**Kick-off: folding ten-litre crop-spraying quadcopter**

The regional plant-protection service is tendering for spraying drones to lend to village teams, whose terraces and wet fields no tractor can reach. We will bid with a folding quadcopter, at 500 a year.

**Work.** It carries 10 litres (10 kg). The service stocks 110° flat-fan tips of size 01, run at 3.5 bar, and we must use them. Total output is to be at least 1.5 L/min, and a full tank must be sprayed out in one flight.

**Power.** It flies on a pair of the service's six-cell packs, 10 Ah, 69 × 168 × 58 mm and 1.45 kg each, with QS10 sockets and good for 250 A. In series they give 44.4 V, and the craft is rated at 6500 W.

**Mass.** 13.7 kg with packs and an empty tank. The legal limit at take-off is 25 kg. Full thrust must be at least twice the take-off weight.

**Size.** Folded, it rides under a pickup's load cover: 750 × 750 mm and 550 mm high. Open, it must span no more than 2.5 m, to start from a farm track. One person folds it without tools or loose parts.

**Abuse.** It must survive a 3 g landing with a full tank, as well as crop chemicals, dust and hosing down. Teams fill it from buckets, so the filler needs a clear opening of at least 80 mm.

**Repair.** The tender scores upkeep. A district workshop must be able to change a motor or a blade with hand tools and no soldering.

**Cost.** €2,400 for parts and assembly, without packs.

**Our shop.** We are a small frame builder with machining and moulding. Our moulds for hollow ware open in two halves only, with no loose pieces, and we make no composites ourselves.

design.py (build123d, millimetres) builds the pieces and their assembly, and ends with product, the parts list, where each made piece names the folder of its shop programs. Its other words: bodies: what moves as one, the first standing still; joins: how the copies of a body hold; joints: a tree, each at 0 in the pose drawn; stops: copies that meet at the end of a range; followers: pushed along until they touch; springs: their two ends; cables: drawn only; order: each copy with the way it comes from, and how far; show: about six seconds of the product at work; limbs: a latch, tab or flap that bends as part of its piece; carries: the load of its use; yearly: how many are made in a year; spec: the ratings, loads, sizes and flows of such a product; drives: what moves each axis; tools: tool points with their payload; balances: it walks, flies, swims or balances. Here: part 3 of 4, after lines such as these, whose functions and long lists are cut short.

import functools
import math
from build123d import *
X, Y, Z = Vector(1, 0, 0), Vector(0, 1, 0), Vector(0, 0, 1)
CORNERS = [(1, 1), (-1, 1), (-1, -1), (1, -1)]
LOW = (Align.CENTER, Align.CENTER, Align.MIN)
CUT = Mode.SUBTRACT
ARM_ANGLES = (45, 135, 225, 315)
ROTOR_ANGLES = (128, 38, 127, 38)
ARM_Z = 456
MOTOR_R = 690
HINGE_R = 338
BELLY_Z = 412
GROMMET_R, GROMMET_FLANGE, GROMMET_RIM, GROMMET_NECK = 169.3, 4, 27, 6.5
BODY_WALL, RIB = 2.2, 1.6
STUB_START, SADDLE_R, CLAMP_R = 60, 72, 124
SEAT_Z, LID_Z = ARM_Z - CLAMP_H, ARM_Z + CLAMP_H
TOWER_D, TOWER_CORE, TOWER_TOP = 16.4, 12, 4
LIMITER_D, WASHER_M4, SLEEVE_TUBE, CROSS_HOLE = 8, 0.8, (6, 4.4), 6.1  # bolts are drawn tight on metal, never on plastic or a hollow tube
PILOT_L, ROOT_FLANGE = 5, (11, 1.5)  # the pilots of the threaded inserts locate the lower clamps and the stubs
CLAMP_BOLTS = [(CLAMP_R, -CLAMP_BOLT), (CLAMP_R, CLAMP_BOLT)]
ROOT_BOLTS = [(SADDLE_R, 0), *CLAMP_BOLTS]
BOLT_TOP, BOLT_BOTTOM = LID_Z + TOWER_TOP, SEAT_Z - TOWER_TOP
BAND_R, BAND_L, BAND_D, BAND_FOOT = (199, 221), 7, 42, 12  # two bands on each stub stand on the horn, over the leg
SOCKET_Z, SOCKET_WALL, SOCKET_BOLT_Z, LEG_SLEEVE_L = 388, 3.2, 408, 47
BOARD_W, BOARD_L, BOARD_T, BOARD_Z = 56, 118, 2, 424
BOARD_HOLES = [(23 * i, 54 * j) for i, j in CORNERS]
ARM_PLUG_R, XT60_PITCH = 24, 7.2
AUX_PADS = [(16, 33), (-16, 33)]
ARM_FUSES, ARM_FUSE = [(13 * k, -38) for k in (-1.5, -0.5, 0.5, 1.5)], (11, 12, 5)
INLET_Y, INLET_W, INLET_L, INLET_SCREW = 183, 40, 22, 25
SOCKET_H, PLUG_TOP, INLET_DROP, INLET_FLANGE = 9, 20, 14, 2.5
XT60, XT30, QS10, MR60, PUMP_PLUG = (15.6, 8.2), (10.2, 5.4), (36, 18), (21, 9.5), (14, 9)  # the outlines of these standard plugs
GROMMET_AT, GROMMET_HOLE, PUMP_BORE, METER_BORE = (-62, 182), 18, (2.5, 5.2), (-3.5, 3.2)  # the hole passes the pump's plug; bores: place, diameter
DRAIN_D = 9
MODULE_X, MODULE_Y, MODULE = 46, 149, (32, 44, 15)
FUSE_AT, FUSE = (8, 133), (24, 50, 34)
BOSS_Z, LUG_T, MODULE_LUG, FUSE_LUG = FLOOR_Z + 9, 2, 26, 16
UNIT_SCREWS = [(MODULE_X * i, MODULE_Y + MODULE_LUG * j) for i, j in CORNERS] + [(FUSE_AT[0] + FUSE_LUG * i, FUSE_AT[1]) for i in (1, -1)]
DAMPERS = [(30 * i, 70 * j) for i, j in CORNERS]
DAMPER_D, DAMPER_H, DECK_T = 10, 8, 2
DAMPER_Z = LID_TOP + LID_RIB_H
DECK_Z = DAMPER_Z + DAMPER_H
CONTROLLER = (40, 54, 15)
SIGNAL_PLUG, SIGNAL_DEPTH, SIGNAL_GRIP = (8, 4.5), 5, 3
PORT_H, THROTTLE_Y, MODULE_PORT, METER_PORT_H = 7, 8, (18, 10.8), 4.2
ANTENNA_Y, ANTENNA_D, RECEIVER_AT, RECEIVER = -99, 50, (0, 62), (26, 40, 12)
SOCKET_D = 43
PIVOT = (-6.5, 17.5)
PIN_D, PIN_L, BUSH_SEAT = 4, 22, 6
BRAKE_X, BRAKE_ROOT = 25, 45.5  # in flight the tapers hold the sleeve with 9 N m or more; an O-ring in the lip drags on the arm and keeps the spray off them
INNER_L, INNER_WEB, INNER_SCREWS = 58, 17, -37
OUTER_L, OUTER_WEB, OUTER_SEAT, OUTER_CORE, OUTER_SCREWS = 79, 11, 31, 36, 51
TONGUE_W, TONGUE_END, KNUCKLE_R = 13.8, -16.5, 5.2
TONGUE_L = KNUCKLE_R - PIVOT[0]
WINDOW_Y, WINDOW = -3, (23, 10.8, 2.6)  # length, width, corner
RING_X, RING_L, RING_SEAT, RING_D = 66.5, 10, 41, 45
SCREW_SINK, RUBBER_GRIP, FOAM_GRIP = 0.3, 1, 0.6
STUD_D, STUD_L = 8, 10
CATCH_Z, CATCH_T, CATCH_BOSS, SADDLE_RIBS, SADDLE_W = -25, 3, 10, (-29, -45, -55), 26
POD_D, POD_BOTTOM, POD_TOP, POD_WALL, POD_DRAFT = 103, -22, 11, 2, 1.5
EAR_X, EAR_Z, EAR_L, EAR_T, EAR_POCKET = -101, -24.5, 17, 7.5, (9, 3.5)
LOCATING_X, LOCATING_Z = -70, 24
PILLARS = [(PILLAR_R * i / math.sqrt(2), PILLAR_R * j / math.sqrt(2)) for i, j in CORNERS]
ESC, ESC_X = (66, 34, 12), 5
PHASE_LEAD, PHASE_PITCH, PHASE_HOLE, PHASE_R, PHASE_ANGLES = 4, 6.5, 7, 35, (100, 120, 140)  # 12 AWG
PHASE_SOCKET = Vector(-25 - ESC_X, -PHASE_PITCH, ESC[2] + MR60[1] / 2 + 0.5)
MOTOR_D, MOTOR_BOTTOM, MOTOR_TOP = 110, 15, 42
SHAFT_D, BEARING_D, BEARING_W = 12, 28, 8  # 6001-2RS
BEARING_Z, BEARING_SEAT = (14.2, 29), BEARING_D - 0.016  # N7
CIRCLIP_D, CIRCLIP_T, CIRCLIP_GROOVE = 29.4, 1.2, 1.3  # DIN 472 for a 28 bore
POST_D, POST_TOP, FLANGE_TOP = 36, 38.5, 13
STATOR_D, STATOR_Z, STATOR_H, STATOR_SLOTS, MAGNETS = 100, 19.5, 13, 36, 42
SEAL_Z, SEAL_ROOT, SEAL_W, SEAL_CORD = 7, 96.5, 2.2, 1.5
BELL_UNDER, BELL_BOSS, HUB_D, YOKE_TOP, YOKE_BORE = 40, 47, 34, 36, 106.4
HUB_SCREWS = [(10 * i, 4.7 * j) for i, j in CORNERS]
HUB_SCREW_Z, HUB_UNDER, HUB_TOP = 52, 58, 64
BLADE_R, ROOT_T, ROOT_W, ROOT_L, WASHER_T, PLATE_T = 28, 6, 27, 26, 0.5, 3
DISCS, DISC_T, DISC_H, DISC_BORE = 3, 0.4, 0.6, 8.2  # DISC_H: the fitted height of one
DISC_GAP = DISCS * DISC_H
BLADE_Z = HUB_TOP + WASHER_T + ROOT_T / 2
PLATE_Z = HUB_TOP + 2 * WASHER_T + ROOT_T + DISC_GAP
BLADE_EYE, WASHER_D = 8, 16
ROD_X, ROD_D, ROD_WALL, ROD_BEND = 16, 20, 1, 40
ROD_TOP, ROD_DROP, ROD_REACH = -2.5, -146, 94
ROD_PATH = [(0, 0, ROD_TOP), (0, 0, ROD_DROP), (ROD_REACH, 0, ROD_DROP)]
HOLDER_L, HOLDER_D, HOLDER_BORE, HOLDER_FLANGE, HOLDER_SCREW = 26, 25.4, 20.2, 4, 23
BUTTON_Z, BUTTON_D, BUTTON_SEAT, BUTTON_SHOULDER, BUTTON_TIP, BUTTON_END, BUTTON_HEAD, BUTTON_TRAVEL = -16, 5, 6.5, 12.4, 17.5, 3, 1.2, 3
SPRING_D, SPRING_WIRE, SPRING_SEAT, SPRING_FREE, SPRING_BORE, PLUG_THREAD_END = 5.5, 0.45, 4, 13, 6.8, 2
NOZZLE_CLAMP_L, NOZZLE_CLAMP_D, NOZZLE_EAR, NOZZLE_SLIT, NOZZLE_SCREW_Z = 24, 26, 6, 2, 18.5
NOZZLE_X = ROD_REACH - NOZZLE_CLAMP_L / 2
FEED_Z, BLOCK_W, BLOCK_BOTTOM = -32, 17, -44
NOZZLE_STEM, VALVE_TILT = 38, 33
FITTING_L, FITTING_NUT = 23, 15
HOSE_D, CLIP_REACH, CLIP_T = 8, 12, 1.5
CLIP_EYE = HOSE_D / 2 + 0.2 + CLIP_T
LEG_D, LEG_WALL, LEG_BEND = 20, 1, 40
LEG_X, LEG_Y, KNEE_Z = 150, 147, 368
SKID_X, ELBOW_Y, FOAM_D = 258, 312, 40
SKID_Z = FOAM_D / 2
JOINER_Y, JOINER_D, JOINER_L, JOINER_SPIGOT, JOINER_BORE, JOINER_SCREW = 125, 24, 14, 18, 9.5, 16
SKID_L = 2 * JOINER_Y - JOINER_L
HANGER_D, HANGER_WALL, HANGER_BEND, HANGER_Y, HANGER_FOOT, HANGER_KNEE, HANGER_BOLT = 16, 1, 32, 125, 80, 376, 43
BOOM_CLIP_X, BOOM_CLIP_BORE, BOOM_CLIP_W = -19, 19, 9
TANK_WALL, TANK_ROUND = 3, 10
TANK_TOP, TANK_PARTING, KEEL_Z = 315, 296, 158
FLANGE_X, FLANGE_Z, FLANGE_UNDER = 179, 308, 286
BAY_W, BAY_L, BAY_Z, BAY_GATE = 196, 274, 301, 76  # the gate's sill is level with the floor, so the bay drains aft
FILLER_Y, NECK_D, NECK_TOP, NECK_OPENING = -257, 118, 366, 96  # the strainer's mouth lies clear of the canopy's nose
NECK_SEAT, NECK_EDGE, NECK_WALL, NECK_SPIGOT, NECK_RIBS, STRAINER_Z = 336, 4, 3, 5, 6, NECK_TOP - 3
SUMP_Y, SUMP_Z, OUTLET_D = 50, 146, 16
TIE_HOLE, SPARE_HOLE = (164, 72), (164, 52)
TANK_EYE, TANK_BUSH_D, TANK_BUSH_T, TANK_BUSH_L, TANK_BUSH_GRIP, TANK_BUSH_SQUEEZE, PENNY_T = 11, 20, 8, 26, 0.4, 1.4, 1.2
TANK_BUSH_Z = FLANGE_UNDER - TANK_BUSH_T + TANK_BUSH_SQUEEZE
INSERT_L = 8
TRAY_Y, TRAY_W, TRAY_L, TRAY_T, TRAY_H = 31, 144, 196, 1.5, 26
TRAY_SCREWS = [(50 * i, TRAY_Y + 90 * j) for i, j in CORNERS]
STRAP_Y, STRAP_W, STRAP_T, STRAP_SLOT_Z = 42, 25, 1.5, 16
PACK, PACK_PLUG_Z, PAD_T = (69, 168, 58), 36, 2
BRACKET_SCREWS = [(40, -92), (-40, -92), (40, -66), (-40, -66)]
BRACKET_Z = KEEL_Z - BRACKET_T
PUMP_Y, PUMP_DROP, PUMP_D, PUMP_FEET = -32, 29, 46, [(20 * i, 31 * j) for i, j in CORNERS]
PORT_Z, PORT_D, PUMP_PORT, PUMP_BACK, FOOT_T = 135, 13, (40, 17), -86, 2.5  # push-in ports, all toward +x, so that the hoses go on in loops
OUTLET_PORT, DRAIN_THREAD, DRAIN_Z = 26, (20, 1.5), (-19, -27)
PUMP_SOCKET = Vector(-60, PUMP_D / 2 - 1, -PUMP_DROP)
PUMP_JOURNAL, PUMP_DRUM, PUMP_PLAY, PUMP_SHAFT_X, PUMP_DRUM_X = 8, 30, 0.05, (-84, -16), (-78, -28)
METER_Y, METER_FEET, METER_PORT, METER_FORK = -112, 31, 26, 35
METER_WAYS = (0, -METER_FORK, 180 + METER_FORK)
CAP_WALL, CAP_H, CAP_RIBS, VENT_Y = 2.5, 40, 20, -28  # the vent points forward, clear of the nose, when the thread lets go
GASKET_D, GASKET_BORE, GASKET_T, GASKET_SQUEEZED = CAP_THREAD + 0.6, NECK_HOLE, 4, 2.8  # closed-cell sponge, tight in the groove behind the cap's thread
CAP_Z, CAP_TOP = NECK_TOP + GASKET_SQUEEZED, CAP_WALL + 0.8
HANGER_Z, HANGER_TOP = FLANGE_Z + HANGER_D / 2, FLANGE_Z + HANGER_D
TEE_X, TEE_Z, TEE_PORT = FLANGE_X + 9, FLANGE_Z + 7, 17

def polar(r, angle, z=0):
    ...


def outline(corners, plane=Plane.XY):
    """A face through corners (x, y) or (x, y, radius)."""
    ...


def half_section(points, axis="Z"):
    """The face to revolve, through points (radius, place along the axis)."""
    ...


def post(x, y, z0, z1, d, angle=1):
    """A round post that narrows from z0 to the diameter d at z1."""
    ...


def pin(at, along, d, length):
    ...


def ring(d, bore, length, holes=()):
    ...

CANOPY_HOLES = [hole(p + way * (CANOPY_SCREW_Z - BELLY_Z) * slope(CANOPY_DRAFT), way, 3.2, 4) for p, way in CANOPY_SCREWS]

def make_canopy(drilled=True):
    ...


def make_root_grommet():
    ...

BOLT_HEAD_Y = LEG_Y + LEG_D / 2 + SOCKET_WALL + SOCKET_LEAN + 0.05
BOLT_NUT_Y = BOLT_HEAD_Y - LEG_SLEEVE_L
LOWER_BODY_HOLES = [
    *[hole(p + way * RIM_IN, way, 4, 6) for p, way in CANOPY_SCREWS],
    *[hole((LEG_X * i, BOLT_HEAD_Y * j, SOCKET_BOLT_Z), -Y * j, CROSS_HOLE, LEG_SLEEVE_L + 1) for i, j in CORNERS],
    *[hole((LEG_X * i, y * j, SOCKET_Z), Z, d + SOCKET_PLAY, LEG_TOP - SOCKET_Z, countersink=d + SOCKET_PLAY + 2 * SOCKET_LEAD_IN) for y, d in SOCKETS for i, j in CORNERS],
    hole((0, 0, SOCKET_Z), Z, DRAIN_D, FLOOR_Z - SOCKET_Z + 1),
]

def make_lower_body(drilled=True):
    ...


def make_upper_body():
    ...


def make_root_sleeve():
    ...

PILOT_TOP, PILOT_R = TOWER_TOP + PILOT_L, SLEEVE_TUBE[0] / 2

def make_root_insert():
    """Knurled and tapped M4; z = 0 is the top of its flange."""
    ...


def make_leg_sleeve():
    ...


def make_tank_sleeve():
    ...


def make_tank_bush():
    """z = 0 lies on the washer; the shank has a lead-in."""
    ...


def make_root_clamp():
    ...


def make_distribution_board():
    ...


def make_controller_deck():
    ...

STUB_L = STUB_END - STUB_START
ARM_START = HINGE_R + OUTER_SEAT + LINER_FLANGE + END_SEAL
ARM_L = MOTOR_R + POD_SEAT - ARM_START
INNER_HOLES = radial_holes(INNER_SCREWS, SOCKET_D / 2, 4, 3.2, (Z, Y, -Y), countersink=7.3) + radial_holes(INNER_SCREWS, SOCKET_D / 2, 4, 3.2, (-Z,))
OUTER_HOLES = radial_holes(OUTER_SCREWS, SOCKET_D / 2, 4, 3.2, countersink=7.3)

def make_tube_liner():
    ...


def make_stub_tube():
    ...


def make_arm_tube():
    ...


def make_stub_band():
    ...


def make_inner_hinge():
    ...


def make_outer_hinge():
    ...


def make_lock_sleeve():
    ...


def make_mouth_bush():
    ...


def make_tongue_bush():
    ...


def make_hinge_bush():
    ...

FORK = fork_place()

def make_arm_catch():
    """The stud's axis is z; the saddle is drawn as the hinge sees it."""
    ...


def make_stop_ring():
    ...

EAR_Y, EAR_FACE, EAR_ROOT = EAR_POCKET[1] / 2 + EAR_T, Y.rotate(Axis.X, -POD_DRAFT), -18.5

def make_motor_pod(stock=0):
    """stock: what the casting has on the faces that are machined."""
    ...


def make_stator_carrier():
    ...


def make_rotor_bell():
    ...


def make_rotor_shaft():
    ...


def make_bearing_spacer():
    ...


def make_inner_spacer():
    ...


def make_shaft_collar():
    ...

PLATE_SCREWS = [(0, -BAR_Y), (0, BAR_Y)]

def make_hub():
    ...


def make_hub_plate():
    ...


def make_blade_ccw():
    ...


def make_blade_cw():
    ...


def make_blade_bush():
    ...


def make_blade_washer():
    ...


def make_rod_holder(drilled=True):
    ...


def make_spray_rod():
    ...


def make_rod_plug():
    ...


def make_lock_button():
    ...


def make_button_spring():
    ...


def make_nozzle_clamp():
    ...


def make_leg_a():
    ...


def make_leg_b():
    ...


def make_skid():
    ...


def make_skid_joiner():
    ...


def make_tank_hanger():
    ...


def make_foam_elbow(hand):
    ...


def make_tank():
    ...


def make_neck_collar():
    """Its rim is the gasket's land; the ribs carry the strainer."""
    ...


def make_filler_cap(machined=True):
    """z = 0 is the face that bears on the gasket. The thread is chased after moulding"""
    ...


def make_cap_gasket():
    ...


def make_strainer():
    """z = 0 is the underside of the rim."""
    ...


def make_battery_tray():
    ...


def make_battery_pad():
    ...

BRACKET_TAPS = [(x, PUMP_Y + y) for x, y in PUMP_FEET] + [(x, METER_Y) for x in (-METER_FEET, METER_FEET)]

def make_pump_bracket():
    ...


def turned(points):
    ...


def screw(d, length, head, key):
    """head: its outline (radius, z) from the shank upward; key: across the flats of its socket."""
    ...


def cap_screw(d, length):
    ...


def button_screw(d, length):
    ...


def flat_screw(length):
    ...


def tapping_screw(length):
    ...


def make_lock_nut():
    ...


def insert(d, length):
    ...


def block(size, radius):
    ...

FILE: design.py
def make_stator():
    with BuildPart() as stator:
        with BuildSketch():
            Circle(STATOR_D / 2)
            with PolarLocations(STATOR_D / 2 - 8, STATOR_SLOTS):
                Rectangle(18, 1.6, mode=CUT)
            with PolarLocations(25.5, 6, start_angle=30):
                Circle(4.5, mode=CUT)
            Circle(POST_D / 2, mode=CUT)
        extrude(amount=STATOR_H)
        with BuildSketch(Plane.XY.offset(-3)):
            with PolarLocations(40, STATOR_SLOTS, start_angle=180 / STATOR_SLOTS):
                Rectangle(14, 4)
        extrude(amount=STATOR_H + 6)
    return stator.part


def make_magnet_ring():
    with BuildPart() as rotor:
        add(ring(MOTOR_D, YOKE_BORE, YOKE_TOP - MOTOR_BOTTOM).moved(Pos(0, 0, MOTOR_BOTTOM)))
        with BuildSketch(Plane.XY.offset(STATOR_Z)):
            with PolarLocations(STATOR_D / 2 + 2, MAGNETS):
                Rectangle(3, 6)
        extrude(amount=STATOR_H)
    return rotor.part


def make_speed_controller():
    with BuildPart() as esc:
        add([block(ESC, 3), socket(*MR60).moved(at(PHASE_SOCKET, X, Y))])
        with Locations((PHASE_SOCKET.X + SOCKET_H / 2, PHASE_SOCKET.Y, ESC[2])):
            Box(SOCKET_H - 2, MR60[0] / 2, 2)
    return esc.part


def o_ring(bore):
    with BuildPart() as seal:
        Torus((bore + SEAL_CORD) / 2, SEAL_CORD / 2)
    return seal.part


def make_disc_spring():
    """At its fitted height, about its middle."""
    bore, rim, h = DISC_BORE / 2, WASHER_D / 2, DISC_H / 2
    return turned([(bore, h), (bore, h - DISC_T), (rim, -h), (rim, DISC_T - h)])


def make_circlip():
    with BuildPart() as clip:
        with BuildSketch():
            Circle(CIRCLIP_D / 2)
            with Locations((0.5, 0)):
                Circle(CIRCLIP_D / 2 - 2.4, mode=CUT)
            with Locations((11.7, 4.2), (11.7, -4.2)):
                Circle(2.2)
                Circle(1, mode=CUT)
            with Locations((CIRCLIP_D / 2, 0)):
                Rectangle(10, 4.6, mode=CUT)
        extrude(amount=CIRCLIP_T)
    return clip.part


def make_limiter():
    """z = 0 is the underside of its flange."""
    return turned([(2.2, -TOWER_TOP), (LIMITER_D / 2, -TOWER_TOP), (LIMITER_D / 2, 0), (5.5, 0), (5.5, WASHER_M4), (2.2, WASHER_M4)])


def socket(length, width):
    """A keyed board socket; its pins are soldered in the board under z = 0."""
    with BuildPart() as part:
        extrude(plug_section(length, width), SOCKET_H, dir=Z)
        extrude(Plane.XY.offset(2) * plug_section(length - 2, width - 2), SOCKET_H, dir=Z, mode=CUT)
    return part.part


def plug_section(length, width):
    key = width * 0.3
    return outline([(-length / 2, -width / 2), (length / 2 - key, -width / 2), (length / 2, key - width / 2), (length / 2, width / 2 - key), (length / 2 - key, width / 2), (-length / 2, width / 2)])


def plug(length, width):
    """z = 0 is the bottom of its socket."""
    with BuildPart() as part:
        extrude(Plane.XY.offset(2) * plug_section(length - 1.96, width - 1.96), SOCKET_H - 2, dir=Z)
        extrude(Plane.XY.offset(SOCKET_H) * plug_section(length, width), PLUG_TOP - SOCKET_H, dir=Z)
    return part.part


def make_inlet():
    """z = 0 is the underside of its flange; the mouth looks down."""
    with BuildPart() as inlet:
        add(block((2 * INLET_SCREW + 8, INLET_L, INLET_FLANGE), 4))
        add(block((INLET_W, INLET_L, INLET_DROP), 2).moved(Pos(0, 0, -INLET_DROP)))
        extrude(Plane.XY.offset(-INLET_DROP) * plug_section(QS10[0] - 2, QS10[1] - 2), SOCKET_H - 2, dir=Z, mode=CUT)
        with Locations((-INLET_SCREW, 0), (INLET_SCREW, 0)):
            Hole(1.6)
    return inlet.part

def lugged(size, lug):
    """A case with a screw lug at lug (x, y), and another opposite."""
    with BuildPart() as case:
        add([block(size, 3), block((2 * lug[0] + 8, 2 * lug[1] + 8, LUG_T), 3)])
        with Locations(lug, (-lug[0], -lug[1])):
            Hole(1.6)
    return case.part


def make_finned_module():
    with BuildPart() as module:
        add(lugged(MODULE, (0, MODULE_LUG)))
        with Locations((0, 0, MODULE[2])):
            with GridLocations(4, 1, 6, 1):
                Box(2, 14, 4, mode=CUT)
    return module.part


def make_antenna():
    with BuildPart() as antenna:
        Cylinder(ANTENNA_D / 2, 14, align=LOW)
        fillet(antenna.edges().sort_by(Axis.Z)[-1], 5)
    return antenna.part


def make_damper():
    r = DAMPER_D / 2
    return turned([(0, -5), (1.5, -5), (1.5, 0), (r, 0), (r, 1.5), (r - 1, DAMPER_H / 2), (r, DAMPER_H - 1.5), (r, DAMPER_H), (1.5, DAMPER_H), (1.5, 3), (0, 3)])


def make_phase_grommet():
    r, bore, wall = PHASE_HOLE / 2, PHASE_LEAD / 2 + 0.2, FLANGE_TOP - POD_TOP
    return turned([(bore, -1.5), (r - 0.3, -1.5), (r + 0.6, 0), (r, 0), (r, wall), (r + 1, wall), (r + 1, wall + 1.2), (bore, wall + 1.2)])


def make_lead_grommet():
    r = GROMMET_HOLE / 2
    with BuildPart() as grommet:
        revolve(half_section([(0, -2), (r - 0.5, -2), (r + 0.8, 0), (r, 0), (r, BODY_WALL), (r + 2, BODY_WALL), (r + 2, BODY_WALL + 1.5), (0, BODY_WALL + 1.5)]), Axis.Z)
        for x, d in (PUMP_BORE, METER_BORE):
            with Locations((x, 0)):
                Hole(d / 2)
    return grommet.part


def make_drain_valve():
    """z = 0 is the belly's underside; the duckbill hangs down."""
    r = DRAIN_D / 2
    return turned([(0.3, -11), (1.2, -11), (3.5, -1.5), (r + 2, -1.5), (r + 2, 0), (r, 0), (r, BODY_WALL), (r + 0.6, BODY_WALL), (r - 0.4, BODY_WALL + 0.8), (2.8, BODY_WALL + 0.8), (2.5, -1.5)])


def signal_ports():
    """The flight controller's sockets: four throttles, power module, pump driver, flow meter, antenna and receiver."""
    x, y = CONTROLLER[0] / 2, CONTROLLER[1] / 2
    sides = [(i, THROTTLE_Y * j, PORT_H) for i, j in CORNERS] + [(i, *MODULE_PORT) for i in (1, -1)] + [(-1, MODULE_PORT[0], METER_PORT_H)]
    return [at((x * i, along, z), X * i, Y) for i, along, z in sides] + [at((0, y * j, PORT_H), Y * j, X) for j in (-1, 1)]


def make_signal_plug():
    """z = 0 is its socket's mouth."""
    with BuildPart() as part:
        extrude(Plane.XY.offset(-SIGNAL_DEPTH) * plug_section(*SIGNAL_PLUG), SIGNAL_DEPTH + SIGNAL_GRIP, dir=Z)
    return part.part


def make_flight_controller():
    with BuildPart() as controller:
        add(block(CONTROLLER, 4))
        for port in signal_ports():
            extrude(plug_section(*[size - 0.04 for size in SIGNAL_PLUG]).moved(port), SIGNAL_DEPTH, dir=-Plane(port).z_dir, mode=CUT)
    return controller.part


def make_pack():
    with BuildPart() as pack:
        Box(*PACK, align=LOW)
        fillet(pack.edges().filter_by(Axis.Y), 4)
        mouth = Plane((0, PACK[1] / 2 - 2, PACK_PLUG_Z), x_dir=X, z_dir=Y)
        add(socket(*QS10).moved(Location(mouth)))
    return pack.part


def make_strap():
    """Over both packs, out through the tray's slots and back up on itself."""
    t, inner, outer, top = STRAP_T, PACK[0] + 0.5, TRAY_W / 2 + TRAY_T, TRAY_T + PAD_T + PACK[2]
    slot = STRAP_SLOT_Z + 2
    outside = [(outer, slot + 26), (outer + t, slot + 26), (outer + t, slot - t, t), (inner, slot - t, t), (inner, top, 4)]
    inside = [(inner + t, top + t, 4 + t), (inner + t, slot), (outer, slot)]
    left = [(-x, *rest) for x, *rest in (inside + outside)[::-1]]
    with BuildPart() as strap:
        extrude(outline(inside + outside + left, Plane.XZ), STRAP_W / 2, both=True)
    return strap.part


def hose_port(at, along, length):
    return pin(at, along, PORT_D, length)


def pump_rotor_section(play=0):
    journal, drum = PUMP_JOURNAL / 2 + play / 2, PUMP_DRUM / 2 + 4 * play
    (a, b), (c, d) = PUMP_SHAFT_X, PUMP_DRUM_X
    return half_section([(0, a - 4 * play), (journal, a - 4 * play), (journal, c - play), (drum, c - play), (drum, d + play), (journal, d + play), (journal, b + 4 * play), (0, b + 4 * play)], "X")


def make_pump():
    """z = 0 is the face of its foot."""
    axis, (reach, y) = Vector(0, 0, -PUMP_DROP), PUMP_PORT
    ports = [Vector(10, way * y, PORT_Z - BRACKET_Z) for way in (-1, 1)]
    with BuildPart() as pump:
        add(block((52, 72, FOOT_T), 5).moved(Pos(0, 0, -FOOT_T)))
        with Locations(*PUMP_FEET):
            Hole(1.7)
        add(block((50, 50, 50), 8).moved(Pos(0, 0, -FOOT_T - 50)))
        add([pin(axis, -X, PUMP_D, -PUMP_BACK), pin(axis, X, 24, 36), *[hose_port(p, X, reach - p.X) for p in ports]])
        add(socket(*PUMP_PLUG).moved(at(PUMP_SOCKET, Y, X)))
        add([*[pin(p, X, 6, reach) for p in ports], pin(ports[0] + X * 4, Y, 5, 2 * y), Pos(axis) * Solid.revolve(pump_rotor_section(PUMP_PLAY), 360, Axis.X)], mode=CUT)
    return pump.part


def make_pump_rotor():
    with BuildPart() as rotor:
        revolve(pump_rotor_section(), Axis.X)
    return rotor.part


def make_flow_meter():
    port = Vector(0, 0, PORT_Z - BRACKET_Z)
    with BuildPart() as meter:
        add(block((2 * METER_FEET + 10, 12, FOOT_T), 4).moved(Pos(0, 0, -FOOT_T)))
        with Locations((-METER_FEET, 0), (METER_FEET, 0)):
            Hole(1.7)
        add([pin((0, 0, 0), -Z, 27, 27)] + [hose_port(port, polar(1, a), METER_PORT) for a in METER_WAYS])
        add([pin(port, polar(1, a), 6, METER_PORT) for a in METER_WAYS] + [pin(port + Z * 4, -Z, 16, 8)], mode=CUT)
    return meter.part


def make_outlet():
    """z = 0 is the underside of the sump; the top is flush with its floor."""
    port, (shoulder, end), bore = Vector(0, 0, PORT_Z - SUMP_Z), DRAIN_Z, OUTLET_D / 2 - 1.5
    with BuildPart() as outlet:
        revolve(half_section([(0, end), (DRAIN_THREAD[0] / 2, end), (DRAIN_THREAD[0] / 2, shoulder), (12, shoulder), (12, 0), (OUTLET_D / 2, 0), (OUTLET_D / 2, TANK_WALL), (0, TANK_WALL)]), Axis.Z)
        add(hose_port(port, X, OUTLET_PORT))
        add([pin(port, X, 6, OUTLET_PORT), pin(Z * end, Z, 2 * bore, TANK_WALL - end)], mode=CUT)
    return outlet.part


def make_drain_cap():
    """It drains the tank, and the suction filter comes out on it."""
    (shoulder, end), r = DRAIN_Z, DRAIN_THREAD[0] / 2
    with BuildPart() as cap:
        revolve(half_section([(0, end - 2.5), (r + 2.5, end - 2.5), (r + 2.5, shoulder - 0.5), (r, shoulder - 0.5), (r, end), (4.5, end), (4.5, 14), (0, 14)]), Axis.Z)
        add([post(*list(polar(r + 2.3, a))[:2], end - 2.5, shoulder - 0.5, 3) for a in range(30, 390, 60)])
    return cap.part


def make_hose_tee():
    """z = 0 is the flange's top, under the lug."""
    hub = Vector(TEE_X - TIE_HOLE[0], 0, TEE_Z - FLANGE_Z)
    with BuildPart() as tee:
        with Locations((hub.X / 2 - 3, 0, 0)):
            Box(hub.X + 6, 10, 3, align=LOW)
        Hole(2.25)
        add([pin(hub - Y * TEE_PORT, Y, 13, 2 * TEE_PORT), pin(hub, -Z, 12, TEE_PORT)])
        add([pin(hub - Y * TEE_PORT, Y, 6, 2 * TEE_PORT), pin(hub, -Z, 5.5, TEE_PORT)], mode=CUT)
    return tee.part


def make_hose_clip():
    """z = 0 is the underside of its tab."""
    with BuildPart() as clip:
        with BuildSketch(Plane.YZ):
            with Locations((CLIP_REACH / 2 - 2.25, CLIP_T / 2)):
                Rectangle(CLIP_REACH + 4.5, CLIP_T)
            with Locations((CLIP_REACH, CLIP_EYE)):
                Circle(CLIP_EYE - 0.1)
                Circle(HOSE_D / 2 + 0.2, mode=CUT)
        extrude(amount=4.5, both=True)
        Hole(2.1)
    return clip.part


def make_boom_clip():
    """z = 0 is the underside of its tab, which serves as the tank bolt's washer; the ring opens upward and inward."""
    r = BOOM_CLIP_BORE / 2 + WASHER_M4
    with BuildPart() as clip:
        with BuildSketch(Plane.XZ):
            with Locations((BOOM_CLIP_X, r)):
                Circle(r)
                Circle(r - WASHER_M4, mode=CUT)
                Rectangle(2 * r, 1.5 * r, rotation=35, align=(Align.MIN, Align.CENTER), mode=CUT)
            Polygon((BOOM_CLIP_X + 1, 0), (4.5, 0), (4.5, WASHER_M4), (BOOM_CLIP_X + 1, WASHER_M4), align=None)
        extrude(amount=BOOM_CLIP_W / 2, both=True)
        Hole(2.15)
    return clip.part


def make_rod_cap():
    """z = 0 is the rod's end."""
    bore = ROD_D / 2 - ROD_WALL
    return turned([(0, 2.5), (ROD_D / 2 - 2, 2.5), (ROD_D / 2, 1.5), (ROD_D / 2, 0), (bore + 0.02, 0), (bore + 0.02, -10), (bore - 0.8, -11), (bore - 1.5, -11), (bore - 1.5, 0), (0, 0)])


def make_nozzle_body():
    """z = 0 is the shoulder under its M10 x 1 stud; the anti-drip valve leans toward -x."""
    way = Vector(-math.cos(math.radians(VALVE_TILT)), 0, -math.sin(math.radians(VALVE_TILT)))
    valve = [(0, 0), (8, 0), (11, 14), (11, 30), (14, 30), (14, 38), (17, 40), (17, 51), (15, 53), (0, 53)]
    with BuildPart() as body:
        revolve(half_section([(0, 6), (5, 6), (5, 0), (9.5, 0), (9.5, -NOZZLE_STEM - 10), (0, -NOZZLE_STEM - 10)]), Axis.Z)
        add(Plane((0, 0, -11), z_dir=way) * Solid.revolve(half_section(valve), 360, Axis.Z))
        add(pin((0, 0, 6), -Z, 5, 60), mode=CUT)
    return body.part


def make_nozzle_cap():
    with BuildPart() as cap:
        revolve(half_section([(9.5, 0), (14, 0), (14, -14), (10, -20), (5, -20), (4, -25), (0.5, -25), (0.5, -22), (2.5, -20), (2.5, -10), (9.5, -10)]), Axis.Z)
        with Locations((0, 14, -13), (0, -14, -13)):
            Box(3, 6, 20)
    return cap.part


def make_hose_fitting():
    """z = 0 is the shoulder of its M10 x 1 thread."""
    with BuildPart() as fitting:
        revolve(half_section([(0, -6), (5, -6), (5, 0), (6.5, 0), (6.5, FITTING_L), (5, FITTING_L), (5, FITTING_L + 8), (0, FITTING_L + 8)]), Axis.Z)
        with BuildSketch():
            RegularPolygon(7, 6, major_radius=False)
        extrude(amount=7)
        Hole(2.5)
    return fitting.part


def make_hose_nut():
    with BuildPart() as nut:
        revolve(half_section([(5, 0), (6.5, 0), (6.5, FITTING_NUT - 1), (5.5, FITTING_NUT), (4.1, FITTING_NUT), (4.1, 8), (5, 8)]), Axis.Z)
        with BuildSketch():
            RegularPolygon(7, 6, major_radius=False)
            Circle(5, mode=CUT)
        extrude(amount=8)
    return nut.part


def make_port_plug():
    with BuildPart() as stopper:
        add(pin((0, 0, 0), -Z, 10, 6))
        with BuildSketch():
            RegularPolygon(6.5, 6, major_radius=False)
        extrude(amount=6)
    return stopper.part


def make_vent():
    """z = 0 is the cap's top."""
    return turned([(1, -7), (3.5, -7), (4.5, -4.3), (4.5, -CAP_TOP), (4, -CAP_TOP), (4, 0), (8, 0), (8, 3), (5, 6), (2, 7), (2, 18), (1, 18)])


# ---- Places
def at(point, way=Z, x=None):
    return Location(Plane(point, x_dir=x, z_dir=way))


def mouth(h, sink=0):
    """Where a screw's head lies in a hole."""
    return at(Vector(h["at"]) + Vector(h["along"]) * sink, -Vector(h["along"]))


ARMS = [Pos(0, 0, ARM_Z) * Rot(0, 0, a) for a in ARM_ANGLES]
HINGES = [arm * Pos(HINGE_R, 0, 0) for arm in ARMS]
PODS = [arm * Pos(MOTOR_R, 0, 0) for arm in ARMS]
ROTORS = [pod * Rot(0, 0, r - a) for pod, r, a in zip(PODS, ROTOR_ANGLES, ARM_ANGLES)]
BLADES = [rotor * Rot(0, 0, a) * Pos(BLADE_R, 0, 0) for rotor in ROTORS for a in (0, 180)]
RODS = [pod * Pos(ROD_X, 0, POD_BOTTOM) for pod in PODS]
CLAMPS = [rod * Pos(NOZZLE_X, 0, ROD_DROP) for rod in RODS]
HALF_TURNS = [Rot(0, 0, 0), Rot(0, 0, 180)]
TEES = [Pos(TIE_HOLE[0] * i, -TIE_HOLE[1], FLANGE_Z) * turn for i, turn in zip((1, -1), HALF_TURNS)]
BOARD_TOP = BOARD_Z + BOARD_T
ARM_SOCKETS = [arm * at((ARM_PLUG_R, 0, BOARD_TOP - ARM_Z), x=-Y) for arm in ARMS]
PUMP_AT = Pos(0, PUMP_Y, BRACKET_Z)
PACKS = [Vector(way * (PACK[0] + 1) / 2, TRAY_Y, BAY_Z + TRAY_T + PAD_T) for way in (1, -1)]
PACK_SOCKETS = [p + (0, PACK[1] / 2 - 2, PACK_PLUG_Z) for p in PACKS]
MAIN_SOCKET = Vector(0, INLET_Y, BOSS_Z - INLET_DROP + SOCKET_H)
ESC_AT = Pos(ESC_X, 0, POD_BOTTOM + POD_WALL)
PHASE_PLUG = ESC_AT * at(PHASE_SOCKET, X, Y)
HINGE_CLIP = Location(Plane((INNER_SCREWS, 0, CATCH_Z - CATCH_T), x_dir=-X, z_dir=-Z))
POD_CLIP = Location(Plane((EAR_X, EAR_Y, EAR_Z), x_dir=X, z_dir=EAR_FACE))
DECK_TOP = DECK_Z + DECK_T
SIGNAL_PORTS = [Pos(0, 0, DECK_TOP) * port for port in signal_ports()]

if __name__ == "__main__":
    root_clamp, stub, arm_tube, grommet = make_root_clamp(), make_stub_tube(), make_arm_tube(), make_root_grommet()
    inner_hinge, outer_hinge, sleeve, stop_ring, liner = make_inner_hinge(), make_outer_hinge(), make_lock_sleeve(), make_stop_ring(), make_tube_liner()
    pod, carrier, bell, shaft, spacer, collar = make_motor_pod(), make_stator_carrier(), make_rotor_bell(), make_rotor_shaft(), make_bearing_spacer(), make_shaft_collar()
    stator, magnet_ring, esc, seal, inner_spacer = make_stator(), make_magnet_ring(), make_speed_controller(), o_ring(SEAL_ROOT), make_inner_spacer()
    circlip, phase_grommet, brake_ring, limiter = make_circlip(), make_phase_grommet(), o_ring(SOCKET_D), make_limiter()
    root_insert, catch, stud, pivot_bush, boom_clip, rod_cap = make_root_insert(), make_arm_catch(), ring(STUD_D, 4.3, STUD_L), make_hinge_bush(), make_boom_clip(), make_rod_cap()
    root_sleeve, leg_sleeve, tank_sleeve, tank_bush = make_root_sleeve(), make_leg_sleeve(), make_tank_sleeve(), make_tank_bush()
    band, mouth_bush, tongue_bush = make_stub_band(), make_mouth_bush(), make_tongue_bush()
    hub, hub_plate, blade_ccw, blade_cw, blade_bush, blade_washer = make_hub(), make_hub_plate(), make_blade_ccw(), make_blade_cw(), make_blade_bush(), make_blade_washer()
    holder, rod, rod_plug, button, spring, nozzle_clamp = make_rod_holder(), make_spray_rod(), make_rod_plug(), make_lock_button(), make_button_spring(), make_nozzle_clamp()
    nozzle, nozzle_cap, fitting, hose_nut, port_plug, clip, tee = make_nozzle_body(), make_nozzle_cap(), make_hose_fitting(), make_hose_nut(), make_port_plug(), make_hose_clip(), make_hose_tee()
    leg_a, leg_b, foam_a, foam_b, skid, joiner, hanger = make_leg_a(), make_leg_b(), make_foam_elbow(1), make_foam_elbow(-1), make_skid(), make_skid_joiner(), make_tank_hanger()
    damper, module, pack, strap = make_damper(), make_finned_module(), make_pack(), make_strap()
    xt60, xt60_plug, xt30, xt30_plug, qs10_plug, mr60_plug, signal_plug = socket(*XT60), plug(*XT60), socket(*XT30), plug(*XT30), plug(*QS10), plug(*MR60), make_signal_plug()
    bearing_in, bearing_out = ring(17.1, SHAFT_D, BEARING_W), ring(BEARING_D, 17.2, BEARING_W)
    dowel, set_screw = turned([(0, 0), (1.7, 0), (2, 0.5), (2, PIN_L - 0.5), (1.7, PIN_L), (0, PIN_L)]), screw(8, 5, [(4, 0)], 4)
    m3x8_flat, m3x6, m3x8, m3x16, m3x12, st29x95 = flat_screw(8), *(button_screw(3, n) for n in (6, 8, 16)), cap_screw(3, 12), tapping_screw(9.5)
    m4x6, m4x8, m4x10, m4x12, m4x20, m4x35 = (button_screw(4, n) for n in (6, 8, 10, 12, 20, 35))
    m4x45, m4x55, m5x10, m5x20 = cap_screw(4, 45), cap_screw(4, 55), button_screw(5, 10), button_screw(5, 20)
    washer_m4, large_m4, large_m5, penny_m4, disc_spring = ring(9, 4.3, WASHER_M4), ring(12, 4.3, 1), ring(15, 5.3, 1.2), ring(TANK_BUSH_D, 4.3, PENNY_T), make_disc_spring()
    nut_m4, insert_m3, insert_m4 = make_lock_nut(), insert(3, 5), insert(4, INSERT_L)

    assembly = Compound(children=[
        Location() * make_lower_body(),  # Lower body-1
        Location() * make_upper_body(),  # Upper body-1
        Location() * make_canopy(),  # Canopy-1
        *[mouth(h) * insert(3, 4) for h in LOWER_BODY_HOLES[:4]],  # Canopy insert
        *[mouth(h) * m3x6 for h in CANOPY_HOLES],  # Canopy screw
        *[a * Pos(CLAMP_R, 0, 0) * Rot(turn, 0, 0) * root_clamp for turn in (180, 0) for a in ARMS],  # Root clamp
        *[a * Pos(x, y, BOLT_TOP - ARM_Z) * limiter for a in ARMS for x, y in CLAMP_BOLTS],  # Limiter
        *[a * Pos(x, y, BOLT_BOTTOM - ARM_Z) * root_insert for a in ARMS for x, y in ROOT_BOLTS],  # Root insert
        *[a * Pos(SADDLE_R, 0, SEAT_Z + PILOT_L - ARM_Z) * root_sleeve for a in ARMS],  # Root sleeve
        *[a * Pos(SADDLE_R, 0, BOLT_TOP - ARM_Z) * washer_m4 for a in ARMS],  # Root washer
        *[a * Pos(x, y, BOLT_TOP + WASHER_M4 - ARM_Z) * m4x55 for a in ARMS for x, y in ROOT_BOLTS],  # Root bolt
        Pos(0, 0, BELLY_Z) * make_drain_valve(),  # Drain valve-1
        Pos(0, 0, BOARD_Z) * make_distribution_board(),  # Distribution board-1
        *[Pos(x, y, BOARD_TOP) * st29x95 for x, y in BOARD_HOLES],  # Board screw
        *[place * xt60 for place in ARM_SOCKETS],  # Arm socket
        *[place * xt60_plug for place in ARM_SOCKETS],  # Arm plug
        *[at((x, y, BOARD_TOP), x=-X) * xt30 for x, y in AUX_PADS],  # Outlet socket
        *[at((x, y, BOARD_TOP), x=-X) * xt30_plug for x, y in AUX_PADS],  # Outlet plug
        *[Pos(x, y, BOARD_TOP) * block(ARM_FUSE, 1) for x, y in ARM_FUSES],  # Arm fuse
        Pos(0, INLET_Y, BOSS_Z) * make_inlet(),  # Power inlet-1
        *[Pos(x, INLET_Y, BOSS_Z + INLET_FLANGE) * st29x95 for x in (-INLET_SCREW, INLET_SCREW)],  # Inlet screw
        at(MAIN_SOCKET, -Z, X) * qs10_plug,  # Main plug-1
        Pos(*FUSE_AT, BOSS_Z) * lugged(FUSE, (FUSE_LUG, 0)),  # Main fuse-1
        Pos(MODULE_X, MODULE_Y, BOSS_Z) * module,  # Power module-1
        Pos(-MODULE_X, MODULE_Y, BOSS_Z) * module,  # Pump driver-1
        *[Pos(x, y, BOSS_Z + LUG_T) * st29x95 for x, y in UNIT_SCREWS],  # Module screw
        Pos(*GROMMET_AT, BELLY_Z) * make_lead_grommet(),  # Lead grommet-1
        *[Pos(x, y, DAMPER_Z) * insert_m3 for x, y in DAMPERS],  # Damper insert
        *[Pos(x, y, DAMPER_Z) * damper for x, y in DAMPERS],  # Damper
        Pos(0, 0, DECK_Z) * make_controller_deck(),  # Controller deck-1
        *[Pos(x, y, DECK_TOP) * m3x6 for x, y in DAMPERS],  # Deck screw
        Pos(0, 0, DECK_TOP) * make_flight_controller(),  # Flight controller-1
        *[port * signal_plug for port in SIGNAL_PORTS],  # Signal plug
        Pos(0, ANTENNA_Y, DECK_TOP) * make_antenna(),  # Satellite antenna-1
        Pos(*RECEIVER_AT, DECK_TOP) * block(RECEIVER, 2),  # Receiver-1
        *[a * Pos(STUB_START, 0, 0) * stub for a in ARMS],  # Stub tube
        *[a * Pos(GROMMET_R, 0, 0) * grommet for a in ARMS],  # Root grommet
        *[a * Pos(r, 0, 0) * band for a in ARMS for r in BAND_R],  # Stub band
        *[h * at((x, 0, 0), way, Y) * liner for x, way in ((-INNER_WEB, -X), (OUTER_SEAT, X)) for h in HINGES],  # Tube liner
        *[h * inner_hinge for h in HINGES],  # Inner hinge
        *[h * at((BRAKE_X + SEAL_W / 2, 0, 0), X) * brake_ring for h in HINGES],  # Sleeve O-ring
        *[h * mouth(s, SCREW_SINK) * m3x8_flat for h in HINGES for s in INNER_HOLES[:3]],  # Inner hinge screw
        *[h * FORK * catch for h in HINGES],  # Arm catch
        *[h * HINGE_CLIP * clip for h in HINGES],  # Stub hose clip
        *[h * HINGE_CLIP * Pos(0, 0, CLIP_T) * m3x16 for h in HINGES],  # Clip screw
        *[h * Pos(*PIVOT, -PIN_L / 2) * dowel for h in HINGES],  # Hinge pin
        *[h * Pos(*PIVOT, 0.05 - TONGUE_W / 2) * pivot_bush for h in HINGES],  # Hinge bush
        *[h * outer_hinge for h in HINGES],  # Outer hinge
        *[h * at((x, WINDOW_Y, 0), way, Y) * mouth_bush for x, way in ((-INNER_WEB, -X), (OUTER_WEB, X)) for h in HINGES],  # Mouth bush
        *[h * at((-TONGUE_L, WINDOW_Y, 0), -X, Y) * tongue_bush for h in HINGES],  # Tongue bush
        *[h * mouth(s, SCREW_SINK) * m3x8_flat for h in HINGES for s in OUTER_HOLES],  # Outer hinge screw
        *[h * sleeve for h in HINGES],  # Lock sleeve
        *[h * at((RING_X, 0, 0), X) * stop_ring for h in HINGES],  # Stop ring
        *[a * Pos(ARM_START, 0, 0) * arm_tube for a in ARMS],  # Arm tube
        *[p * pod for p in PODS],  # Motor pod
        *[p * Pos(LOCATING_X, 0, LOCATING_Z) * m4x8 for p in PODS],  # Locating screw
        *[p * POD_CLIP * clip for p in PODS],  # Pod hose clip
        *[p * POD_CLIP * Pos(0, 0, CLIP_T) * m4x20 for p in PODS],  # Pod clamp screw
        *[p * ESC_AT * esc for p in PODS],  # Speed controller
        *[p * PHASE_PLUG * mr60_plug for p in PODS],  # Phase plug
        *[p * carrier for p in PODS],  # Stator carrier
        *[p * Pos(0, 0, SEAL_Z + SEAL_W / 2) * seal for p in PODS],  # Pod seal
        *[p * at((x, y, POD_BOTTOM), -Z) * m4x35 for p in PODS for x, y in PILLARS[1:]],  # Carrier screw
        *[p * at((*PILLARS[0], POD_BOTTOM), -Z) * stud for p in PODS],  # Catch stud
        *[p * at((*PILLARS[0], POD_BOTTOM - STUD_L), -Z) * m4x45 for p in PODS],  # Stud screw
        *[p * Pos(polar(PHASE_R, a, POD_TOP)) * phase_grommet for p in PODS for a in PHASE_ANGLES],  # Phase grommet
        *[p * Pos(0, 0, STATOR_Z) * stator for p in PODS],  # Stator
        *[p * Pos(0, 0, BEARING_Z[0] - CIRCLIP_T) * circlip for p in PODS],  # Circlip
        *[p * Pos(0, 0, z) * bearing_out for z in BEARING_Z for p in PODS],  # Bearing outer ring
        *[p * Pos(0, 0, z) * bearing_in for z in BEARING_Z for p in PODS],  # Bearing inner ring
        *[p * Pos(0, 0, BEARING_Z[0] + BEARING_W) * spacer for p in PODS],  # Bearing spacer
        *[p * Pos(0, 0, BEARING_Z[0] + BEARING_W) * inner_spacer for p in PODS],  # Inner spacer
        *[r * bell for r in ROTORS],  # Rotor bell
        *[r * magnet_ring for r in ROTORS],  # Magnet ring
        *[r * shaft for r in ROTORS],  # Rotor shaft
        *[r * Pos(0, 0, BEARING_Z[1] + BEARING_W) * collar for r in ROTORS],  # Shaft collar
        *[r * at((0, 0, BEARING_Z[0]), -Z) * large_m5 for r in ROTORS],  # Shaft washer
        *[r * at((0, 0, BEARING_Z[0] - 1.2), -Z) * m5x10 for r in ROTORS],  # Shaft screw
        *[r * hub for r in ROTORS[0::2]],  # Red hub
        *[r * hub for r in ROTORS[1::2]],  # Black hub
        *[r * Pos(x, y, HUB_SCREW_Z) * m3x12 for r in ROTORS for x, y in HUB_SCREWS],  # Hub screw
        *[r * Pos(0, 0, PLATE_Z) * hub_plate for r in ROTORS[0::2]],  # Red hub plate
        *[r * Pos(0, 0, PLATE_Z) * hub_plate for r in ROTORS[1::2]],  # Black hub plate
        *[r * Pos(x, y, PLATE_Z + PLATE_T) * m3x8 for r in ROTORS for x, y in PLATE_SCREWS],  # Plate screw
        *[b * Pos(0, 0, BLADE_Z) * blade_ccw for b in BLADES[0:2] + BLADES[4:6]],  # Blade CCW
        *[b * Pos(0, 0, BLADE_Z) * blade_cw for b in BLADES[2:4] + BLADES[6:8]],  # Blade CW
        *[b * Pos(0, 0, HUB_TOP) * blade_bush for b in BLADES],  # Blade bush
        *[b * Pos(0, 0, z) * blade_washer for z in (HUB_TOP, BLADE_Z + ROOT_T / 2) for b in BLADES],  # Blade washer
        *[b * Pos(0, 0, PLATE_Z - DISC_GAP + (k + 0.5) * DISC_H) * Rot(180 * k, 0, 0) * disc_spring for k in range(DISCS) for b in BLADES],  # Disc spring
        *[b * Pos(0, 0, PLATE_Z + PLATE_T) * m5x20 for b in BLADES],  # Blade bolt
        *[r * holder for r in RODS],  # Rod holder
        *[r * at((0, y, -HOLDER_FLANGE), -Z) * m4x10 for r in RODS for y in (-HOLDER_SCREW, HOLDER_SCREW)],  # Holder screw
        *[r * rod for r in RODS],  # Spray rod
        *[r * at(ROD_PATH[-1], X) * rod_cap for r in RODS],  # Rod cap
        *[r * rod_plug for r in RODS],  # Rod plug
        *[r * at((0, 0, BUTTON_Z), -X) * button for r in RODS],  # Lock button
        *[r * at((SPRING_SEAT, 0, BUTTON_Z), -X) * spring for r in RODS],  # Button spring
        *[r * at((SPRING_SEAT + 5, 0, BUTTON_Z), X) * set_screw for r in RODS],  # Spring screw
        *[c * nozzle_clamp for c in CLAMPS],  # Nozzle clamp
        *[c * at((0, NOZZLE_EAR, NOZZLE_SCREW_Z), Y) * m4x12 for c in CLAMPS],  # Nozzle clamp screw
        *[c * Pos(0, 0, BLOCK_BOTTOM) * nozzle for c in CLAMPS],  # Nozzle body
        *[c * Pos(0, 0, BLOCK_BOTTOM - NOZZLE_STEM) * nozzle_cap for c in CLAMPS],  # Nozzle cap
        *[c * at((-NOZZLE_CLAMP_L / 2, 0, FEED_Z), -X) * fitting for c in CLAMPS],  # Hose fitting
        *[c * at((-NOZZLE_CLAMP_L / 2 - FITTING_L, 0, FEED_Z), -X) * hose_nut for c in CLAMPS],  # Hose nut
        *[c * at((NOZZLE_CLAMP_L / 2, 0, FEED_Z), X) * port_plug for c in CLAMPS],  # Port plug
        *[t * leg_a for t in HALF_TURNS],  # Leg A
        *[t * leg_b for t in HALF_TURNS],  # Leg B
        *[t * foam_a for t in HALF_TURNS],  # Foam elbow A
        *[t * foam_b for t in HALF_TURNS],  # Foam elbow B
        *[t * at((SKID_X, SKID_L / 2, SKID_Z), -Y, X) * skid for t in HALF_TURNS],  # Skid

        *[t * at((SKID_X, y, SKID_Z), -Y, X) * joiner for t in HALF_TURNS for y in (JOINER_Y, -JOINER_Y)],  # Skid joiner
        *[t * Pos(SKID_X, y + s, SKID_Z + LEG_D / 2) * m4x6 for t in HALF_TURNS for y in (JOINER_Y, -JOINER_Y) for s in (-JOINER_SCREW, JOINER_SCREW)],  # Skid screw
        *[t * Pos(LEG_X, 0, 0) * hanger for t in HALF_TURNS],  # Tank hanger
        *[at((LEG_X * i, BOLT_NUT_Y * j, SOCKET_BOLT_Z), Y * j) * leg_sleeve for i, j in CORNERS],  # Leg sleeve
        *[at((LEG_X * i, y * j, SOCKET_BOLT_Z), way * j) * washer_m4 for y, way in ((BOLT_HEAD_Y, Y), (BOLT_NUT_Y, -Y)) for i, j in CORNERS],  # Leg washer
        *[at((LEG_X * i, (BOLT_HEAD_Y + WASHER_M4) * j, SOCKET_BOLT_Z), Y * j) * m4x55 for i, j in CORNERS],  # Leg bolt
        *[at((LEG_X * i, (BOLT_NUT_Y - WASHER_M4) * j, SOCKET_BOLT_Z), -Y * j) * nut_m4 for i, j in CORNERS],  # Leg nut
        Location() * make_tank(),  # Tank-1
        *[Pos(LEG_X * i, HANGER_BOLT * j, TANK_BUSH_Z) * tank_bush for i, j in CORNERS],  # Tank bush
        *[Pos(LEG_X * i, HANGER_BOLT * j, TANK_BUSH_Z) * tank_sleeve for i, j in CORNERS],  # Tank sleeve
        *[Pos(LEG_X, HANGER_BOLT * j, HANGER_TOP) * washer_m4 for j in (1, -1)],  # Hanger washer
        *[Pos(-LEG_X, HANGER_BOLT * j, HANGER_TOP) * boom_clip for j in (1, -1)],  # Boom clip
        *[Pos(LEG_X * i, HANGER_BOLT * j, HANGER_TOP + WASHER_M4) * m4x55 for i, j in CORNERS],  # Tank bolt
        *[at((LEG_X * i, HANGER_BOLT * j, TANK_BUSH_Z), -Z) * penny_m4 for i, j in CORNERS],  # Tank washer
        *[at((LEG_X * i, HANGER_BOLT * j, TANK_BUSH_Z - PENNY_T), -Z) * nut_m4 for i, j in CORNERS],  # Tank nut
        *[place * insert_m4 for place in [Pos(x, y, BAY_Z) for x, y in TRAY_SCREWS] + [at((x, y, KEEL_Z), -Z) for x, y in BRACKET_SCREWS]],  # Tank insert
        Pos(0, FILLER_Y, 0) * make_neck_collar(),  # Neck collar-1
        Pos(0, FILLER_Y, STRAINER_Z) * make_strainer(),  # Strainer-1
        Pos(0, FILLER_Y, CAP_Z - GASKET_T) * make_cap_gasket(),  # Cap gasket-1
        Pos(0, FILLER_Y, CAP_Z) * make_filler_cap(),  # Filler cap-1
        Pos(0, FILLER_Y + VENT_Y, CAP_Z + CAP_TOP) * make_vent(),  # Vent valve-1
        Pos(0, SUMP_Y, SUMP_Z) * make_outlet(),  # Tank outlet-1
        Pos(0, SUMP_Y, SUMP_Z) * make_drain_cap(),  # Drain cap-1
        Pos(0, 0, BRACKET_Z) * make_pump_bracket(),  # Pump bracket-1
        *[at((x, y, BRACKET_Z), -Z) * m4x10 for x, y in BRACKET_SCREWS],  # Bracket screw
        PUMP_AT * make_pump(),  # Pump-1
        PUMP_AT * Pos(0, 0, -PUMP_DROP) * make_pump_rotor(),  # Pump rotor-1
        PUMP_AT * at(PUMP_SOCKET, Y, X) * plug(*PUMP_PLUG),  # Pump plug-1
        Pos(0, METER_Y, BRACKET_Z) * make_flow_meter(),  # Flow meter-1
        *[at((x, y, BRACKET_Z - FOOT_T), -Z) * m3x6 for x, y in BRACKET_TAPS],  # Pump screw
        *[t * tee for t in TEES],  # Hose tee
        *[t * Pos(0, 0, 3) * m4x35 for t in TEES],  # Tee screw
        *[t * at((0, 0, FLANGE_UNDER - FLANGE_Z), -Z) * large_m4 for t in TEES],  # Tee washer
        *[t * at((0, 0, FLANGE_UNDER - FLANGE_Z - 1), -Z) * nut_m4 for t in TEES],  # Tee nut
        Pos(0, TRAY_Y, BAY_Z) * make_battery_tray(),  # Battery tray-1
        *[Pos(x, y, BAY_Z + TRAY_T) * m4x8 for x, y in TRAY_SCREWS],  # Tray screw
        Pos(0, TRAY_Y, BAY_Z + TRAY_T) * make_battery_pad(),  # Battery pad-1
        *[Pos(p) * pack for p in PACKS],  # Battery pack
        *[at(p, Y, X) * qs10_plug for p in PACK_SOCKETS],  # Pack plug
        *[Pos(0, TRAY_Y + y, BAY_Z) * strap for y in (-STRAP_Y, STRAP_Y)],  # Battery strap
    ])


# ---- The product
def spot(place, *point):
    return list((place * Pos(*point)).position)


def aim(place, way):
    return list(Vector(spot(place, *way)) - place.position)


def copies(name, k, each=1):
    """The copies of a piece that belong to the k-th of several equal groups."""
    return [f"{name}-{k * each + i + 1}" for i in range(each)]


def every(name, count):
    return copies(name, 0, count)


def put(names, way=None, travel=40, **more):
    step = {"put": [names] if isinstance(names, str) else names, **more}
    return step if way is None else {**step, "from": list(way), "travel": travel}


def made(folder, material, finish, **more):
    return {"folder": folder, "material": material, "finish": finish, **more}


def unit(name, finish, material, grams, **more):
    return {"bought": name, "finish": finish, "material": material, "grams": grams, **more}


def standard(name):
    return {"bought": name, "finish": "stainless steel"}


def thread(male, d, pitch, a, b):
    return {"male": male, "d": d, "pitch": pitch, "from": list(a), "to": list(b)}


ALLOY, EXTRUSION, NYLON, BLACK, BLACK_PLASTIC = "aluminium 6061-T6", "aluminium 6063-T6", "PA6-GF30", "#1c1c1e anodised aluminium", "black plastic"
SHELL = "PP-GF30"
RED, CLEAR = "#d8232a anodised aluminium", "#c8cacc anodised aluminium"
CARBON = "roll-wrapped carbon-fibre tube 38 h9 x 35, 3K twill, E 70 GPa, with a glass ply inside and out, {:g} long, ground, cut, drilled and epoxy-sealed by its mill"
PUMP = "brushless motor 48 V 60 W with diaphragm pump head, 5 L/min, with a bypass valve that opens at 3.5 bar, and 8 mm push-in ports"
OUTLET = "spin-weld tank outlet 16 mm with 8 mm push-in port, and drain cap with FKM seal and 50-mesh filter"
MOTOR = "frameless outrunner motor 100 x 13, 100 rpm/V, 44.4 V 1700 W, 2700 W peak"
NOZZLE = "anti-drip spray nozzle M10 x 1 with FKM seal and 110-01 flat-fan tip"
FITTING = "hose fitting M10 x 1 with FKM seal and union nut, for 8 mm hose"
MAIN_PLUG = "QS10 two-pole anti-spark plug 180 A, 300 A peak"
FOAM = "foam tube 40 x 20, 255 long"  # sold straight; it bends on the leg
PORT_THREAD = [thread(True, 10, 1, (0, 0, 0), (0, 0, -6))]

pieces = {
    "Lower body": made("lower_body", SHELL, BLACK_PLASTIC),
    "Upper body": made("upper_body", SHELL, BLACK_PLASTIC),
    "Canopy": made("canopy", "ASA", "#ee1c22 plastic"),
    "Root clamp": made("root_clamp", EXTRUSION, BLACK),
    "Root insert": made("root_insert", "stainless steel 303", "stainless steel", threads=[thread(False, 4, 0.7, (0, 0, PILOT_TOP), (0, 0, -ROOT_FLANGE[1]))]),
    "Root sleeve": made("root_sleeve", "stainless steel 304", "stainless steel"),
    "Leg sleeve": made("leg_sleeve", ALLOY, CLEAR),
    "Tank sleeve": made("tank_sleeve", ALLOY, CLEAR),
    "Tank bush": made("tank_bush", "rubber EPDM", "black rubber"),
    "Root grommet": made("root_grommet", "rubber EPDM", "black rubber"),
    "Stub band": made("stub_band", NYLON, BLACK_PLASTIC),
    "Distribution board": made("distribution_board", "FR4", "green"),
    "Controller deck": made("controller_deck", "phenolic laminate", BLACK_PLASTIC),
    "Tube liner": made("tube_liner", ALLOY, CLEAR),
    "Inner hinge": made("inner_hinge", ALLOY, BLACK),
    "Outer hinge": made("outer_hinge", ALLOY, BLACK),
    "Hinge bush": made("hinge_bush", "phosphor bronze", "bronze"),
    "Mouth bush": made("mouth_bush", "PA6", BLACK_PLASTIC),
    "Tongue bush": made("tongue_bush", "PA6", BLACK_PLASTIC),
    "Arm catch": made("arm_catch", "acetal (POM)", BLACK_PLASTIC),
    "Lock sleeve": made("lock_sleeve", ALLOY, BLACK),
    "Stop ring": made("stop_ring", "rubber EPDM", "black rubber"),
    "Motor pod": made("motor_pod", "aluminium A380", "black paint"),
    "Stator carrier": made("stator_carrier", ALLOY, BLACK),
    "Rotor bell": made("rotor_bell", ALLOY, BLACK),
    "Rotor shaft": made("rotor_shaft", "stainless steel 303", "stainless steel"),
    "Bearing spacer": made("bearing_spacer", ALLOY, "aluminium"),
    "Inner spacer": made("inner_spacer", "stainless steel 303", "stainless steel"),
    "Shaft collar": made("shaft_collar", "stainless steel 303", "stainless steel"),
    "Red hub": made("hub", ALLOY, RED),
    "Black hub": made("hub", ALLOY, BLACK),
    "Red hub plate": made("hub_plate", ALLOY, RED),
    "Black hub plate": made("hub_plate", ALLOY, BLACK),
    "Blade CCW": made("blade_ccw", NYLON, "#38383a plastic"),
    "Blade CW": made("blade_cw", NYLON, "#38383a plastic"),
    "Blade bush": made("blade_bush", "stainless steel 303", "stainless steel"),
    "Blade washer": made("blade_washer", "acetal (POM)", BLACK_PLASTIC),
    "Rod holder": made("rod_holder", NYLON, BLACK_PLASTIC),
    "Spray rod": made("spray_rod", ALLOY, BLACK),
    "Rod plug": made("rod_plug", ALLOY, BLACK),
    "Lock button": made("lock_button", "stainless steel 303", "stainless steel"),
    "Button spring": made("button_spring", "stainless steel 304", "stainless steel"),
    "Nozzle clamp": made("nozzle_clamp", ALLOY, BLACK),
    "Leg A": made("leg_a", ALLOY, BLACK),
    "Leg B": made("leg_b", ALLOY, BLACK),
    "Skid": made("skid", ALLOY, BLACK),
    "Skid joiner": made("skid_joiner", ALLOY, BLACK),
    "Tank hanger": made("tank_hanger", ALLOY, BLACK),
    "Tank": made("tank", "HDPE", "#dcdde2 plastic"),
    "Neck collar": made("neck_collar", "HDPE", "#dcdde2 plastic"),
    "Filler cap": made("filler_cap", "PP", "#2272dc plastic"),
    "Cap gasket": made("cap_gasket", "foam", "black foam"),  # closed-cell EPDM sponge
    "Strainer": made("strainer", "PP", "#2272dc plastic"),
    "Battery tray": made("battery_tray", "aluminium 5052-H32", BLACK),
    "Battery pad": made("battery_pad", "foam", "black foam"),
    "Pump bracket": made("pump_bracket", "aluminium 5052-H32", BLACK),
    "Stub tube": unit(CARBON.format(STUB_L), "#2a2a2e plastic", "carbon-fibre laminate", 69),
    "Arm tube": unit(CARBON.format(ARM_L), "#2a2a2e plastic", "carbon-fibre laminate", 69),
    "Stator": unit(MOTOR, "copper", "electrical steel and copper", 330),
    "Magnet ring": unit(MOTOR, "blackened steel", "steel and neodymium", 165),
    "Speed controller": unit("potted field-oriented speed controller 14S 80 A with MR60 socket", "dark grey plastic", "potted board", 75),
    "Bearing outer ring": {"bought": "BEARING 6001"},  # sealed on both sides
    "Bearing inner ring": {"bought": "BEARING 6001"},
    "Pod seal": {"bought": f"ORING {SEAL_ROOT}x{SEAL_CORD}"},
    "Sleeve O-ring": {"bought": f"ORING {SOCKET_D}x{SEAL_CORD}"},
    "Circlip": unit("DIN472 circlip for a 28 bore", "stainless steel", "stainless spring steel", 1.8, flexible=True),
    "Disc spring": unit("DIN2093 C16 disc spring 16 x 8.2 x 0.4, free height 0.9, 155 N at 0.53", "stainless steel", "stainless spring steel", 0.45),
    "Phase grommet": unit("cable grommet 7 x 4.4", "black rubber", "rubber EPDM", 0.2),
    "Phase plug": unit("MR60 three-pole plug 60 A", "yellow plastic", "PA6 and brass", 5),
    "Signal plug": unit("keyed, latching signal plug 3 A", "white plastic", "PA6 and brass", 0.4),
    "Catch stud": unit("aluminium spacer M4, 8 x 10", BLACK, "aluminium", 1),
    "Rod cap": unit("ribbed insert for tube 20 x 1", BLACK_PLASTIC, "LDPE", 1.5),
    "Boom clip": unit("spring tool clip 20 mm", "blackened steel", "stainless spring steel", 3.5),
    "Drain valve": unit("snap-in duckbill drain valve 9 mm", "black rubber", "rubber EPDM", 0.5),
    "Limiter": unit("knurled, flanged compression limiter M4, 8 x 4", "aluminium", "aluminium", 0.6),
    "Hinge pin": standard(f"ISO2338 {PIN_D}x{PIN_L}"),
    "Arm socket": unit("XT60 socket 60 A", "yellow plastic", "PA6 and brass", 4),
    "Arm plug": unit("XT60 plug 60 A", "yellow plastic", "PA6 and brass", 4),
    "Outlet socket": unit("XT30 socket 15 A", "yellow plastic", "PA6 and brass", 1),
    "Outlet plug": unit("XT30 plug 15 A", "yellow plastic", "PA6 and brass", 1),
    "Power inlet": unit("QS10 two-pole anti-spark panel socket 180 A, 300 A peak", BLACK_PLASTIC, "PA6 and copper", 28),
    "Main plug": unit(MAIN_PLUG, BLACK_PLASTIC, "PA6 and copper", 26),
    "Main fuse": unit("bolt-down fuse 58 V 250 A in a covered holder", BLACK_PLASTIC, "PA6 and copper", 36),
    "Arm fuse": unit("surface-mount fuse 75 V 100 A", "white plastic", "ceramic and copper", 2),
    "Pump plug": unit("sealed six-pole plug 5 A", BLACK_PLASTIC, "PA6 and brass", 4),
    "Pack plug": unit(MAIN_PLUG, BLACK_PLASTIC, "PA6 and copper", 26),
    "Battery pack": unit("lithium-polymer battery pack 6S 22.2 V 10 Ah 25 C with protection, thermistor and QS10 socket", "dark grey plastic", "lithium polymer", 1450),
    "Battery strap": unit("hook-and-loop strap 25 mm", "black fabric", "fabric", 10, flexible=True),
    "Power module": unit("power module 60 V to 5 V 3 A with voltage sensor", BLACK, "potted board", 35),
    "Pump driver": unit("brushless pump driver 48 V 60 W", BLACK, "potted board", 35),
